We need a new top hook for our 1.5 t hand lever hoist: a swivel clevis hook with a safety latch, sold on new hoists and as a spare. Riggers use it outdoors in rain and dirt, often in gloves. We'd make about 20,000 a year. It has to carry 1.5 t, and take one and a half times that on the proof rig without any set. If someone badly overloads it, it should open rather than snap, and an inspector with a caliper should be able to see that it has opened. Slack, it must turn all the way round by hand.

It goes on the hoist's existing 14 mm top pin, which has 45 mm free between its head and the split pin. The hoist's hanger sits in the middle of that pin: 12 mm thick, rounded to 16 mm radius about the pin. Keep the sling's seat within 160 mm of the pin centre, because headroom sells hoists, and the whole thing under 1.5 kg. Fittings up to 28 mm thick must get past the latch, and slings hung together in a bundle 38 mm across must sit in the bottom. The latch shuts by itself. At its free end I'd like at least 5 N to start it opening and no more than 15 N when fully open, and a 150 N shove mustn't bend it.

Aim for a factory cost of 14 euros. We're a forge with a small press and machine shop. The budget covers two new sets of forging dies, no more, and final assembly is one person at a bench.

---

**What the load does**

1.5 t is 14.7 kN, and the proof load is 22.1 kN. The load runs from the bowl up the hook, through a joint that can turn, into two ears and out to the 14 mm pin. The bent back of the hook is the hard place. The rest is mostly plain tension and bearing, but it has to fit a short pin and little headroom.

**Getting a swivel inside 45 mm of pin**

The obvious clevis is one forging with a hole in its bridge, the hook's shank pushed through and a nut on top. An M16 nut is 27 mm across corners and has to turn between the ears. That puts the ears about 28 mm apart, and with ears 14.5 mm thick the yoke is 57 mm along the pin. There are 45.

So I split the yoke down the middle and close it round a head turned on the hook. Nothing has to pass between the ears except the hanger, and the slot can be 14 mm for its 12. Over the raised rims round the pin holes the yoke measures 43 mm. The halves are identical, one turned half a turn about the swivel axis, so one die set makes both. The hook takes the second set, and the budget is spent. That rules out a self-locking hook, whose heavy hinged jaw would be a third forging. The latch will be sheet metal.

The neck is 16 mm, 201 mm², so 73 MPa at the working load. The head is 25 mm across and 9 mm thick, on a ledge 10 mm thick with a 16.6 mm bore. Between the ledge's chamfer and the head's edge there is a flat ring from 18.4 to 24.4 mm, 202 mm²: 73 MPa again, and 110 at proof. A 1.2 mm radius under the head softens the notch, and the ledge's 0.9 mm chamfer makes room for it.

I considered a ball thrust race. One for this neck is about 30 mm across, as wide as the yoke itself, and it costs money and height. The hook only has to turn slack, so greased steel on steel will do. Under full load, friction at about 0.1 holds it with 14.7 kN × 0.1 × 10.8 mm, or 16 Nm, so it lines up as the slack comes in and not afterwards.

The pocket leaves 1.5 mm over the head, but the 22 mm shoulder below the neck meets the yoke first, after about 1 mm. Above the pocket are 9 mm of steel, then the slot floor. The floor rises toward the ears, which thickens their roots and gives the forging draft. It clears the hanger's rounded end, so the yoke rocks freely.

**Keeping the halves shut**

Each half is pulled down at the ledge, about 7 mm from the joint, and up at the ear, about 14 mm from it. That tries to open the yoke at the bottom. The halves bear on each other at the top of the joint, 20 mm above the rivets, so the rivets share 7.35 kN × 7.4 mm / 20 mm = 2.7 kN. That is 1.4 kN each, 45 MPa in a filled 6.2 mm hole. Two soft 6 × 25 mm round-head rivets carry it easily. They sit in side lugs almost level with the ledge, 46 mm apart. Bolts would cost more, need locking, and could be undone by a user. The lugs are 7.5 mm thick, so 10 mm of rivet stands proud to form the closing head.

**The hook's back**

The bowl is 42 mm across and centred under the shank. Level with its centre the back is 32 mm deep and 24 mm thick, and its centroid is 35.6 mm off the load line. At proof that is 22.1 kN × 35.6 mm = 0.79 kNm, and a curved-beam sum puts a little over 500 MPa on the inner face. A round bar of the same area, 27 mm, comes to about 600. So the section is a rounded trapezium with its wide side toward the load.

The 1.5 kg limit picks the steel. Normalised carbon steel yielding near 350 MPa would need sections about 1.2 times deeper and thicker round the same bowl. That is over 1.4 times the mass, and the hook is already about 0.86 kg of the 1.32 in all. I use 42CrMo4 quenched and tempered to 36 HRC, which yields near 900 MPa and still stretches before it breaks. The yoke halves are the same.

For the inspector, two raised dots stand on each side of the hook, one below the shank and one near the tip, 51 mm apart. The new distance is recorded, and 5% more, about 2.6 mm, scraps the hook.

**A latch with little room**

The latch is a channel of 1.5 mm S355 strip, hinged on an M5 screw through a boss on the throat side of the shank. Its free end closes against the inside of the tip, so a slack sling trying to leave only pushes it harder onto its stop. A dent 2 mm deep in that end sits astride the tip and centres it. Opening, it swings 48.7° until the dent's inner side meets the hook's back. The sides flare from 25 mm apart at the ears to 30 mm, leaving room beside the back even if the end wanders, and a flat between the bends for the spring's legs.

The latch's end must also swing past what hangs in the bowl. With the bowl centred 71.5 mm below the yoke it would clear a stiff round only up to 35 mm, and a full bundle could hold it open. So the centre is 4 mm lower, at 75.5. A 38 mm round on the seat is then 68.3 − 19 = 49.3 mm from the pivot, and the latch's corners reach 48.2.

A double torsion spring straddles the boss. In 1.2 mm wire with four turns a side it would fit between ears 20 mm apart, but start the latch with only 4.2 N. With 1.3 mm wire the coils would fill the whole 20 mm, and more preload would take the open stress, 1,440 MPa, past the 70% of wire strength I allow.

So each coil has six turns and is wound further. The pair gives 0.247 Nm per radian. Wound 65° when shut, that is 5.9 N at the latch's end, 47.5 mm out; fully open it is 10.3 N, still at 1,440 MPa. The spring is 23.8 mm over its coils, which grow as they wind up, and the ears stand 25 mm apart. That just takes up a 35 mm screw, whose tip stands 0.5 mm beyond the nut and leaves no bare thread beside the slings.

**Making it**

At 20,000 hooks and 40,000 halves a year, dies pay. The hook is drawn out from bar, bent and forged flat, with the parting in its own plane, so boss and dots come with the forging. Neck and head are turned and the boss drilled. The halves are forged with the pull along the pin and 5° of draft; joint face, seat and holes are then milled. All are blasted, and painted once they are joined. The latch is blanked, formed, pierced through both ears in line and zinc plated. The spring comes off a wire former and is plated and baked. Rivets, screw and nylon-insert nut are stock items.

**On the bench**

Grease the neck, head and seat. Lay the hook in one half, close the other over it, line up the pin holes on a mandrel and set the rivets. Check that it turns, proof load it, then paint hook, yoke and rivets as one. Put the spring astride the boss, press the latch over it, push the screw through and run the nut on until the insert grips, without pinching the ears. Record the dot distance.

**Check against the brief**

- 1.5 t, and no set at proof: met by calculation; the proof rig confirms it.
- Opens before it breaks: to be tested. The dots make it measurable.
- Turns all round when slack: met when clean. Hook and latch weigh about 9 N, so friction is 9 N × 0.1 × 10.8 mm, or 0.01 Nm, and the latch passes 6 mm below the yoke.
- Pin and hanger: met, with 14.3 mm holes, a 14 mm slot and 43 mm of the 45.
- Pin centre to seat, 160 mm: met, 148.5.
- Mass, 1.5 kg: met, 1.32.
- 28 mm past the latch: met, 31.6 with the latch fully open.
- 38 mm bundle in the bowl: met for the seat, 42. The latch's end swings clear of a stiff 38 mm round by 1.1 mm as drawn; the forging tolerance from boss to seat and the play at the screw have yet to be set against that. Slings lie less neatly, and a bundle that stands higher can hold the latch open and let a sling slip off, so whether it shuts over a full bundle is to be tested. If it doesn't, the bowl must go lower still, for which 11.5 mm of headroom is left.
- Latch shuts by itself: met when clean, with 5.9 N still on its end when shut; over a stiff 38 mm round, not shown until those tolerances are added up; with dirt in it, to be tested.
- Latch at least 5 N: met, 5.9. At most 15 N: met, 10.3.
- 150 N on the latch: met for a push in or out. Even with all of it on the free end and the ears held, it is 7.1 Nm and about 200 MPa, against 355. A sideways shove is to be tested.
- Rain and dirt, and working the latch in gloves: to be tested.
- Two die sets: met. Bench assembly by one person: to be tested on the first batch.
- 14 euros: not costed, so still open; forging, machining, finishing, bought parts and bench time have to be priced before the dies are ordered. The shared yoke die, plain greased swivel, rivets and stock fasteners serve it.

The weak spots are mostly in the latch. With 12° less preload it gives only 4.8 N, so the spring must be bought to a torque, not an angle. The ear by the nut turns on thread; if that wears its hole in the dirt test, the screw must give way to one with a plain shank through both ears. The hook's preform also has to be proved in the dies.

design.py (build123d, millimetres) builds the pieces and their assembly, and ends with product, the parts list, where each made piece names the folder of its shop programs. Its other words: bodies: what moves as one, the first standing still; joins: how the copies of a body hold; joints: a tree, each at 0 in the pose drawn; flexible: thin and springy; stops: copies that meet at the end of a range; springs: their two ends; order: each copy with the way it comes from, and how far; show: about six seconds of the product at work; stands: false if it is held, hung or bolted down; mounted: what a wall, door or bench holds; set: formed after fitting; part_of: the larger machine; carries: the load of its use; yearly: how many are made in a year; spec: the ratings, loads, sizes and flows of such a product.

FILE: design.py
"""Swivel clevis hook with safety latch: the top hook of a 1.5 t lever hoist.

In every made piece x points toward the hook's tip, y up the swivel axis and z along the pins.
"""
from functools import cache
from math import cos, radians, sin, tan

from build123d import *


RATED_N, HAND_N = 14700, 150  # the working load, and a hand's full push on the latch
DRAFT, STOCK = 5, 1  # of the forgings

# Yoke half: y = 0 is the lowest edge of its drafted underside, z = 0 the joint face
YOKE_W, YOKE_T, YOKE_EDGE, SEAM = 30.5, 19.5, 1.5, 0.6
PIN_Y, PIN_HOLE, PIN_CHAMFER = 52, 14.3, 0.6  # slip fit, when painted, on the hoist's 14 mm top pin
RIM_D, RIM_TOP, RIM_DRAFT, RIM_EDGE = 23, 21.5, 12, 0.8
SLOT_W, SLOT_ROOT, SLOT_CORNER, EAR_EDGE = 14, 29.5, 34, 1
LUG_X, LUG_R, LUG_T, LUG_BLEND, RIVET_HOLE = 23, 9.5, 7.5, 2.5, 6.2
BORE_D, LEDGE, BORE_CHAMFER, MOUTH_CHAMFER = 16.6, 10, 0.9, 1.5  # the greased ledge carries the hook's head on a ring 3 wide
POCKET_D, POCKET_H, POCKET_FILLET = 26, 10.5, 0.5

# Rivet DIN 660: its tail fills the holes and makes the closing head, and what is over spreads into a collar
RIVET_D, RIVET_L, RIVET_HEAD_D, RIVET_HEAD_H = 6, 25, 10.5, 3.6
COLLAR_D, COLLAR_H = 12, 0.6

# Hook: its origin is the yoke's, z = 0 the parting plane
SHANK_D, END_PLAY = 22, 1
NECK_D, NECK_FILLET = 16, 1.2  # the ledge's chamfer clears this radius
HEAD_D, HEAD_H, HEAD_CHAMFER = 25, 9, 0.3
BOWL_D, BOWL_Y, TIP_L = 42, -75.5, 5  # low enough for the latch to swing past a 38 mm round
HOOK_DROP = 128.1  # from the yoke to the lowest point
# Sections of back and prong: inner point, outer point, thickness
BACK = [((10.5, -12.5), (-11, -11), 21.5), ((7.5, -25), (-13.5, -19.5), 21.5),
        ((1, -37.5), (-20.5, -26), 22.5), ((-9, -50), (-32, -33), 23.5), ((-18.2, -61), (-45, -45.5), 24)]
PRONG = [((23, -71.5), (44.5, -77.5), 18.5), ((27.5, -62), (46, -67), 15.5),
         ((34.5, -53), (48.5, -57.5), 12), ((42.5, -46), (52, -50), 9)]
# Sections round the bowl: angle, depth, thickness
BOWL = [(180, 32, 24), (210, 33, 24), (240, 33, 24), (270, 31.5, 23.5), (300, 28.5, 22.5), (330, 25.5, 21)]
BAND = 0.22  # width of the flat that trimming leaves round the outside, as a part of the thickness
PIVOT, PIVOT_HOLE = Vector(17.5, -11.5), 5.1
BOSS_R, BOSS_T, BOSS_EDGE = 5, 5, 1.5  # as forged, the boss leaves the wound-up coils free between the latch's ears
BOSS_ARC, BOSS_FLANKS = (-62, 78), (18, 13)  # the flanks run into the shank
DOT_D, DOTS = 4.6, [((0.5, -22), 13), ((39.5, -55.5), 7.5)]  # gauge dots: place, height

# Latch: its origin is on the pivot, and the web hangs down along -y
SHEET, BEND_R = 1.5, 2.5
WEB_X, LATCH_TOP, LATCH_L = 8, 3.5, 47.5
EAR_W, SKIRT_W, FLARE_Y = 28, 33, (-8, -25)
EAR_R, EAR_HOLE, EAR_BLEND, SKIRT_H, SKIRT_CORNER = 5.5, 5.2, 5, 7, 5
SADDLE_R, SADDLE_DEPTH, SADDLE_BLEND = 6, 2, 8  # the dent in the free end, which sits astride the prong
LATCH_SHUT, LATCH_TRAVEL = 8.6, 48.7  # against the tip, and from there to the back

# Pivot screw DIN 7984 and nut ISO 10511
SCREW_D, SCREW_L, SCREW_HEAD_D, SCREW_HEAD_H = 5, 35, 8.5, 3.5  # a stock length, whose tip stands just proud so that the insert locks
SCREW_KEY, SCREW_SOCKET, SCREW_THREAD = 3, 2.7, 16  # the plain shank runs in the boss
NUT_AF, NUT_HEX_H, NUT_COLLAR_D, NUT_H = 8, 4.7, 7.5, 6.2  # the stocked nut, which is of the high pattern
SCREW_PLAY = 0.15  # beside each ear: the nut is run on until its insert grips, and is not tightened

# Double torsion spring: its origin is on the axis of its coils
WIRE, LOOP_L, LOOP_W, LOOP_R, LOOP_ANGLE = 1.2, 17, 7, 2.4, -24
COIL_D, COIL_PITCH, COIL_TURNS, PRELOAD = 7.6, 1.22, 6, 65  # holds the latch shut with 5.9 N at its end
LEG_SPLAY = 2.5  # the legs meet the inside of the web at this angle
COIL_SHIFT = (COIL_D - WIRE - SCREW_D) / 2  # the loop pushes the coils against the screw
LEG_ANGLE = LATCH_SHUT + LEG_SPLAY
LEG_GAP = WEB_X - SHEET - (COIL_D + WIRE) / 2 - COIL_SHIFT * cos(radians(LATCH_SHUT - LOOP_ANGLE))
LEG_L = LEG_GAP / sin(radians(LEG_SPLAY))
WRAP = 360 * COIL_TURNS + 180 + LOOP_ANGLE - LEG_ANGLE


def polar(radius, angle):
    return Vector(radius, 0).rotate(Axis.Z, angle)


def section(inner, outer, thick):
    """A rounded trapezium, wide toward the load. It is round where it is as deep as it is thick."""
    depth, w = (outer - inner).length, thick / 2
    crown, band, lean = w * thick / depth, BAND * w, tan(radians(DRAFT + 1))
    taper, flatness = min(6 * (depth / thick - 1), 1), (depth / thick) ** 2
    shoulder = depth - (0.15 + 0.4 * taper) * w
    with BuildLine() as line:
        Bezier((0, 0), (0.6 * w * lean, 0.6 * w), (0.45 * crown, w), (crown, w))
        Bezier((crown, w), (crown + w / 2, w), (shoulder, 0.7 * w), (depth - band * lean, band), weights=[1, flatness, flatness, 1])
        Line((depth - band * lean, band), (depth, 0))
        mirror(about=Plane.XZ)
    return Plane(inner, x_dir=outer - inner, z_dir=(outer - inner).cross(Vector(0, 0, 1))) * line.wire()


def hook_sections():
    """Shank, back, bowl and prong, closed by a round tip."""
    centre = Vector(0, BOWL_Y)
    rows = [((SHANK_D / 2, -END_PLAY), (-SHANK_D / 2, -END_PLAY), SHANK_D), *BACK,
            *[(centre + polar(BOWL_D / 2, a), centre + polar(BOWL_D / 2 + depth, a), t) for a, depth, t in BOWL], *PRONG]
    rows = [(Vector(inner), Vector(outer), t) for inner, outer, t in rows]
    (a0, b0, _), (a, b, t) = rows[-2:]
    ahead = (a + b - a0 - b0).normalized()
    for rise, size in ((0.5, 0.8), (0.85, 0.52), (1, 0.2)):
        middle = (a + b) / 2 + ahead * TIP_L * rise
        rows.append((middle + (a - b) * size / 2, middle + (b - a) * size / 2, t * size))
    return [section(*row) for row in rows]


def latch_boss():
    with BuildPart() as boss:
        with BuildSketch():
            with BuildLine():
                nose = CenterArc(PIVOT, BOSS_R, BOSS_ARC[0], BOSS_ARC[1] - BOSS_ARC[0])
                Polyline(nose @ 1, nose @ 1 + (nose % 1) * BOSS_FLANKS[1], nose @ 0 - (nose % 0) * BOSS_FLANKS[0], nose @ 0)
            make_face()
        extrude(amount=BOSS_T / 2, dir=(0, 0, 1), taper=DRAFT)
        fillet(boss.edges().group_by(Axis.Z)[-1].sort_by(Axis.X)[1:], BOSS_EDGE)
        mirror(about=Plane.XY)
    return boss.part


def gauge_dot(high):
    r = DOT_D / 2
    with BuildPart() as dot:
        with BuildSketch(Plane.XZ):
            with BuildLine():
                crown = CenterArc((0, high - r), r, DRAFT, 90 - DRAFT)
                foot = (r / cos(radians(DRAFT)) + (high - r) * tan(radians(DRAFT)), 0)
                Polyline(crown @ 1, (0, 0), foot, crown @ 0)
            make_face()
        revolve(axis=Axis.Z)
        mirror(about=Plane.XY)
    return dot.part


@cache
def hook_body():
    """All of the hook that stays as forged."""
    with BuildPart() as body:
        curve, boss = Solid.make_loft(hook_sections()), latch_boss()
        add([curve, boss])
        fillet(new_edges(curve, boss, combined=body.part), BOSS_EDGE)
        for place, high in DOTS:
            with Locations(place):
                add(gauge_dot(high))
    return body.part


def make_hook():
    foot, neck, head = SHANK_D / 2 - 1, NECK_D / 2, HEAD_D / 2
    with BuildPart() as hook:
        add(hook_body())
        with BuildSketch() as shank:
            Polygon((0, -2 * END_PLAY), (foot, -2 * END_PLAY), (foot, -END_PLAY), (neck, -END_PLAY),
                    (neck, LEDGE), (head, LEDGE), (head, LEDGE + HEAD_H), (0, LEDGE + HEAD_H), align=None)
            fillet(shank.vertices().group_by(Axis.X)[1], NECK_FILLET)
            chamfer(shank.vertices().group_by(Axis.X)[-1], HEAD_CHAMFER)
        revolve(axis=Axis.Y)
        with Locations(PIVOT):
            Hole(PIVOT_HOLE / 2)
    return hook.part


def slot_side():
    """What the slot between the ears takes from one half, seen along x."""
    with BuildSketch() as slot:
        Polygon((2 * SLOT_ROOT - SLOT_CORNER, -SLOT_W / 2), (2 * PIN_Y, -SLOT_W / 2),
                (2 * PIN_Y, SLOT_W / 2), (SLOT_CORNER, SLOT_W / 2), align=None)
        fillet(slot.vertices().group_by(Axis.Y)[-1].sort_by(Axis.X)[0], YOKE_EDGE)
    return slot.sketch


def yoke_body():
    """The forged shape of a yoke half, with stock on the joint face."""
    with BuildPart() as body:
        with BuildSketch(Plane.XY.offset(-STOCK)):
            Rectangle(YOKE_W, PIN_Y, align=(Align.CENTER, Align.MIN))
            with Locations((0, PIN_Y)):
                Circle(YOKE_W / 2)
        extrude(amount=YOKE_T + STOCK, taper=DRAFT)
        with BuildSketch(Plane.XY.offset(-STOCK)):
            with Locations((0, LUG_R)):
                SlotCenterToCenter(2 * LUG_X, 2 * LUG_R)
        extrude(amount=LUG_T + STOCK, taper=DRAFT)
        roots = body.edges().filter_by_position(Axis.X, -YOKE_W / 2, YOKE_W / 2).filter_by_position(Axis.Y, LUG_R / 2, 2 * LUG_R)
        fillet(roots.filter_by_position(Axis.Z, 0, LUG_T + 1), LUG_BLEND)
        fillet(body.edges().filter_by_position(Axis.Z, 0, YOKE_T + 1), YOKE_EDGE)
        chamfer(body.faces().sort_by(Axis.Z)[0].edges(), STOCK + SEAM)
        rim_h = 2 * (RIM_TOP - YOKE_T)
        with Locations((0, PIN_Y, RIM_TOP - rim_h / 2)):
            Cone(RIM_D / 2 + rim_h * tan(radians(RIM_DRAFT)), RIM_D / 2, rim_h)
        fillet(body.edges(Select.LAST), RIM_EDGE)
        with BuildSketch(Plane.YZ):
            add(slot_side())
        extrude(amount=YOKE_W, both=True, mode=Mode.SUBTRACT)
        fillet([e for e in body.edges(Select.LAST) if e.center().Z > SLOT_W / 4 and e.bounding_box().size.Y > 0.1], EAR_EDGE)
    return body.part


def make_yoke_half():
    bore, pocket = BORE_D / 2, POCKET_D / 2
    with BuildPart() as half:
        add(yoke_body())
        split(bisect_by=Plane.XY)
        with BuildSketch() as seat:
            Polygon((0, 0), (bore + MOUTH_CHAMFER, 0), (bore, MOUTH_CHAMFER), (bore, LEDGE - BORE_CHAMFER),
                    (bore + BORE_CHAMFER, LEDGE), (pocket, LEDGE), (pocket, LEDGE + POCKET_H), (0, LEDGE + POCKET_H), align=None)
            fillet(seat.vertices().group_by(Axis.X)[-1].sort_by(Axis.Y)[0], POCKET_FILLET)
        revolve(axis=Axis.Y, mode=Mode.SUBTRACT)
        with Locations((0, PIN_Y, RIM_TOP)):
            CounterSinkHole(PIN_HOLE / 2, PIN_HOLE / 2 + PIN_CHAMFER, counter_sink_angle=90)
        with Locations((LUG_X, LUG_R), (-LUG_X, LUG_R)):
            Hole(RIVET_HOLE / 2)
    return half.part


def channel(inset):
    """The latch's form with its saddle as a solid, running past its ends: the outside (inset 0) or the inside (inset SHEET)."""
    ear, skirt, (y0, y1) = EAR_W / 2 - inset, SKIRT_W / 2 - inset, FLARE_Y
    top, end = 3 * EAR_R, -LATCH_L - 2 * EAR_R
    with BuildPart() as form:
        with BuildSketch(Plane.YZ.offset(WEB_X - inset)):
            with BuildLine():
                Polyline((y0, ear), (top, ear), (top, 0))
                Bezier((y0, ear), ((2 * y0 + y1) / 3, ear), ((y0 + 2 * y1) / 3, skirt), (y1, skirt))
                Polyline((y1, skirt), (end, skirt), (end, 0))
                mirror(about=Plane.XZ)
            make_face()
        extrude(amount=WEB_X + 2 * EAR_R, dir=(-1, 0, 0))
        fillet([e for e in form.edges().group_by(Axis.X)[-1] if end + 1 < e.center().Y < top - 1], BEND_R + SHEET - inset)
        with Locations((WEB_X + SADDLE_R - SADDLE_DEPTH, -LATCH_L)):
            Sphere(SADDLE_R + inset, rotation=(0, 90, 90), mode=Mode.SUBTRACT)
        fillet(form.edges(Select.LAST).group_by(Axis.X)[-1], SADDLE_BLEND - inset)
    return form.part


def latch_side():
    """The latch's outline seen along the pivot: a round ear that runs into a low skirt."""
    edge = WEB_X - SKIRT_H
    with BuildSketch() as side:
        Circle(EAR_R)
        Polygon((edge, -LATCH_L), (WEB_X + 1, -LATCH_L), (WEB_X + 1, LATCH_TOP), (edge, LATCH_TOP), align=None)
        fillet([v for v in side.vertices() if v.X < WEB_X and abs(v.Y) < EAR_R and v.X > 0], EAR_BLEND)
        fillet(side.vertices().group_by(Axis.Y)[0].sort_by(Axis.X)[0], SKIRT_CORNER)
    return side.sketch


def make_latch():
    with BuildPart() as latch:
        add(channel(0))
        add(channel(SHEET), mode=Mode.SUBTRACT)
        with BuildSketch():
            add(latch_side())
        extrude(amount=SKIRT_W, both=True, mode=Mode.INTERSECT)
        Hole(EAR_HOLE / 2)
    return latch.part


def coil_point(angle):
    """A point of the coil on the nut's side, so many degrees of wrap from the loop."""
    return polar(COIL_D / 2, 180 + LOOP_ANGLE - angle) + (0, 0, LOOP_W / 2 + COIL_PITCH * angle / 360)


LOOP_WAY, LEG_WAY = polar(1, LOOP_ANGLE - 90), polar(1, LEG_ANGLE - 90)
LOOP_END = polar(COIL_D / 2, 180 + LOOP_ANGLE) + LOOP_WAY * LOOP_L
LEG_END = coil_point(WRAP) + LEG_WAY * LEG_L


def make_spring():
    with BuildPart() as spring:
        with BuildLine() as path:
            corner, across = LOOP_END + (0, 0, LOOP_W / 2), Vector(0, 0, LOOP_R)
            bend = TangentArc(corner - across, corner - LOOP_WAY * LOOP_R, tangent=across)
            Line(bend @ 1, coil_point(0))
            Spline([coil_point(WRAP * k / 96) for k in range(97)], tangents=(-LOOP_WAY, LEG_WAY), tangent_scalars=(1, 1))
            Line(coil_point(WRAP), LEG_END)
            mirror(about=Plane.XY)
            Line(bend @ 0, (LOOP_END.X, LOOP_END.Y, -(bend @ 0).Z))
        with BuildSketch(Plane(path.wire() @ 0, z_dir=path.wire() % 0)):
            Circle(WIRE / 2)
        sweep(path=path.wire())
    return spring.part


def make_rivet():
    """As set: the closing head is on top."""
    grip, r, shank, collar = 2 * LUG_T, RIVET_HEAD_D / 2, RIVET_HOLE / 2, COLLAR_D / 2
    with BuildPart() as rivet:
        with BuildSketch(Plane.XZ):
            with BuildLine():
                TangentArc((0, COLLAR_H + RIVET_HEAD_H), (r, COLLAR_H), tangent=(1, 0))
                Polyline((r, COLLAR_H), (collar, COLLAR_H), (collar, 0), (shank, 0), (shank, -grip), (r, -grip))
                TangentArc((0, -grip - RIVET_HEAD_H), (r, -grip), tangent=(1, 0))
                Line((0, COLLAR_H + RIVET_HEAD_H), (0, -grip - RIVET_HEAD_H))
            make_face()
        revolve(axis=Axis.Z)
    return rivet.part


def make_screw():
    with BuildPart() as screw:
        Cylinder(SCREW_HEAD_D / 2, SCREW_HEAD_H, align=(Align.CENTER, Align.CENTER, Align.MIN))
        Cylinder(SCREW_D / 2, SCREW_L, align=(Align.CENTER, Align.CENTER, Align.MAX))
        ends = screw.edges().filter_by(GeomType.CIRCLE).sort_by(Axis.Z)
        chamfer([ends[0], ends[-1]], 0.5)
        with BuildSketch(Plane.XY.offset(SCREW_HEAD_H)):
            RegularPolygon(SCREW_KEY / 2, 6, major_radius=False)
        extrude(amount=-SCREW_SOCKET, mode=Mode.SUBTRACT)
    return screw.part


def make_nut():
    flat, corner, collar = NUT_AF / 2, 0.6 * NUT_AF, NUT_COLLAR_D / 2
    with BuildPart() as nut:
        with BuildSketch(Plane.XZ) as profile:
            Polygon((SCREW_D / 2, 0), (flat, 0), (corner, 0.5), (corner, NUT_HEX_H - 0.5), (flat, NUT_HEX_H),
                    (collar, NUT_HEX_H), (collar, NUT_H), (SCREW_D / 2, NUT_H), align=None)
            fillet(profile.vertices().group_by(Axis.Y)[-1], 0.5)
        revolve(axis=Axis.Z)
        with BuildSketch():
            RegularPolygon(flat, 6, major_radius=False)
        extrude(amount=NUT_H, mode=Mode.INTERSECT)
    return nut.part


# The hook hangs with its tip toward -y
POSE = Location(Plane((0, 0, HOOK_DROP), x_dir=(0, -1, 0), z_dir=(-1, 0, 0)))
ON_PIVOT = POSE * Pos(PIVOT)
ON_COILS = ON_PIVOT * Pos(polar(COIL_SHIFT, LOOP_ANGLE))


def placed(frame, point=(0, 0, 0)):
    return list((frame * Pos(point)).position)


if __name__ == "__main__":
    half, rivet = make_yoke_half(), make_rivet()
    assembly = Compound(children=[
        POSE * half,  # Yoke half-1
        POSE * Rot(0, 180, 0) * half,  # Yoke half-2
        *[POSE * Pos(x, LUG_R, LUG_T) * rivet for x in (LUG_X, -LUG_X)],  # Rivet
        POSE * make_hook(),  # Hook-1
        ON_COILS * make_spring(),  # Latch spring-1
        ON_PIVOT * Rot(0, 0, LATCH_SHUT) * make_latch(),  # Latch-1
        ON_PIVOT * Pos(0, 0, -EAR_W / 2 - SCREW_PLAY) * Rot(180, 0, 0) * make_screw(),  # Pivot screw-1
        ON_PIVOT * Pos(0, 0, EAR_W / 2 + SCREW_PLAY) * Rot(0, 0, 15) * make_nut(),  # Lock nut-1
    ])

product = {
    "name": "Swivel clevis hook with safety latch, 1.5 t",
    "yearly": 20000,
    "pieces": {
        "Hook": {"folder": "hook", "material": "alloy steel 42CrMo4", "finish": "gloss black paint"},
        "Yoke half": {"folder": "yoke_half", "material": "alloy steel 42CrMo4", "finish": "gloss black paint"},
        "Latch": {"folder": "latch", "material": "structural steel S355", "finish": "zinc steel"},  # cold-forming strip S355MC
        "Latch spring": {"folder": "latch_spring", "material": "spring steel", "finish": "zinc steel", "flexible": True},  # music wire EN 10270-1 DH
        "Rivet": {"bought": f"round-head rivet DIN 660 {RIVET_D}x{RIVET_L}", "material": "cold-heading steel C10C", "finish": "gloss black paint", "set": True},
        "Pivot screw": {"bought": f"low-head socket screw DIN 7984 M{SCREW_D}x{SCREW_L}", "material": "bolt steel 23MnB4", "finish": "zinc steel",
                        "threads": [{"male": True, "d": SCREW_D, "pitch": 0.8, "from": [0, 0, SCREW_THREAD - SCREW_L], "to": [0, 0, -SCREW_L]}]},
        "Lock nut": {"bought": f"ISO10511 M{SCREW_D}", "finish": "zinc steel"},
    },
    "bodies": {
        "yoke": ["Yoke half-1", "Yoke half-2", "Rivet-1", "Rivet-2"],
        "hook": ["Hook-1", "Latch spring-1"],
        "latch": ["Latch-1", "Pivot screw-1", "Lock nut-1"],  # screw and nut are free to turn in both ears and boss
    },
    "joins": [[f"Rivet-{r}", f"Yoke half-{h}", "stake"] for r in (1, 2) for h in (1, 2)],
    "joints": [
        {"name": "swivel", "type": "hinge", "on": "yoke", "moves": "hook", "at": placed(POSE, (0, LEDGE)), "axis": [0, 0, 1]},
        {"name": "latch", "type": "hinge", "on": "hook", "moves": "latch", "at": placed(ON_PIVOT), "axis": [1, 0, 0], "range": [0, LATCH_TRAVEL]},
    ],
    "stops": [{"joint": "latch", "at": at, "between": ["Latch-1", "Hook-1"]} for at in (0, LATCH_TRAVEL)],
    "springs": [{"copy": "Latch spring-1", "from": ["hook", placed(ON_COILS, LOOP_END)], "to": ["latch", placed(ON_COILS, LEG_END)]}],
    "order": [
        # Neck, head and seat are coated with molybdenum disulphide grease before the yoke is closed
        {"put": ["Yoke half-2"]},
        {"put": ["Hook-1"], "from": [-1, 0, 0], "travel": 30},
        {"put": ["Yoke half-1"], "from": [-1, 0, 0], "travel": 30},
        # The rivets go in with plain tails that stand 10 proud, which are upset while a mandrel holds the pin holes in line
        {"put": ["Rivet-1", "Rivet-2"], "from": [1, 0, 0], "travel": 30},
        # The spring goes on open, and is wound up as the latch is pressed over it
        {"put": ["Latch spring-1"], "from": [0, -1, 0], "travel": 25},
        {"put": ["Latch-1"], "path": [[0, -3, 5], [0, -20, 17]]},
        {"put": ["Pivot screw-1"], "from": [1, 0, 0], "travel": 40},
        {"put": ["Lock nut-1"], "from": [-1, 0, 0], "travel": 15},
    ],
    "show": [
        {"move": {"latch": LATCH_TRAVEL}, "seconds": 1.2},
        {"move": {"latch": 0}, "seconds": 0.4},
        {"move": {"swivel": 360}, "seconds": 3},
        {"move": {"latch": LATCH_TRAVEL}, "seconds": 1},
        {"move": {"latch": 0}, "seconds": 0.4},
    ],
    "carries": [{"on": ["Hook-1"], "newtons": RATED_N}],
    "stands": False,
    "mounted": ["Yoke half-1", "Yoke half-2"],
    "part_of": "lever hoist",
    "spec": {"size": [43, 106, 195], "grams": 1320, "loads": [
        {"on": "Hook-1", "newtons": RATED_N, "way": [0, 0, -1], "at": placed(POSE, (0, BOWL_Y - BOWL_D / 2))},
        {"joint": "latch", "newtons": HAND_N},
    ]},
}
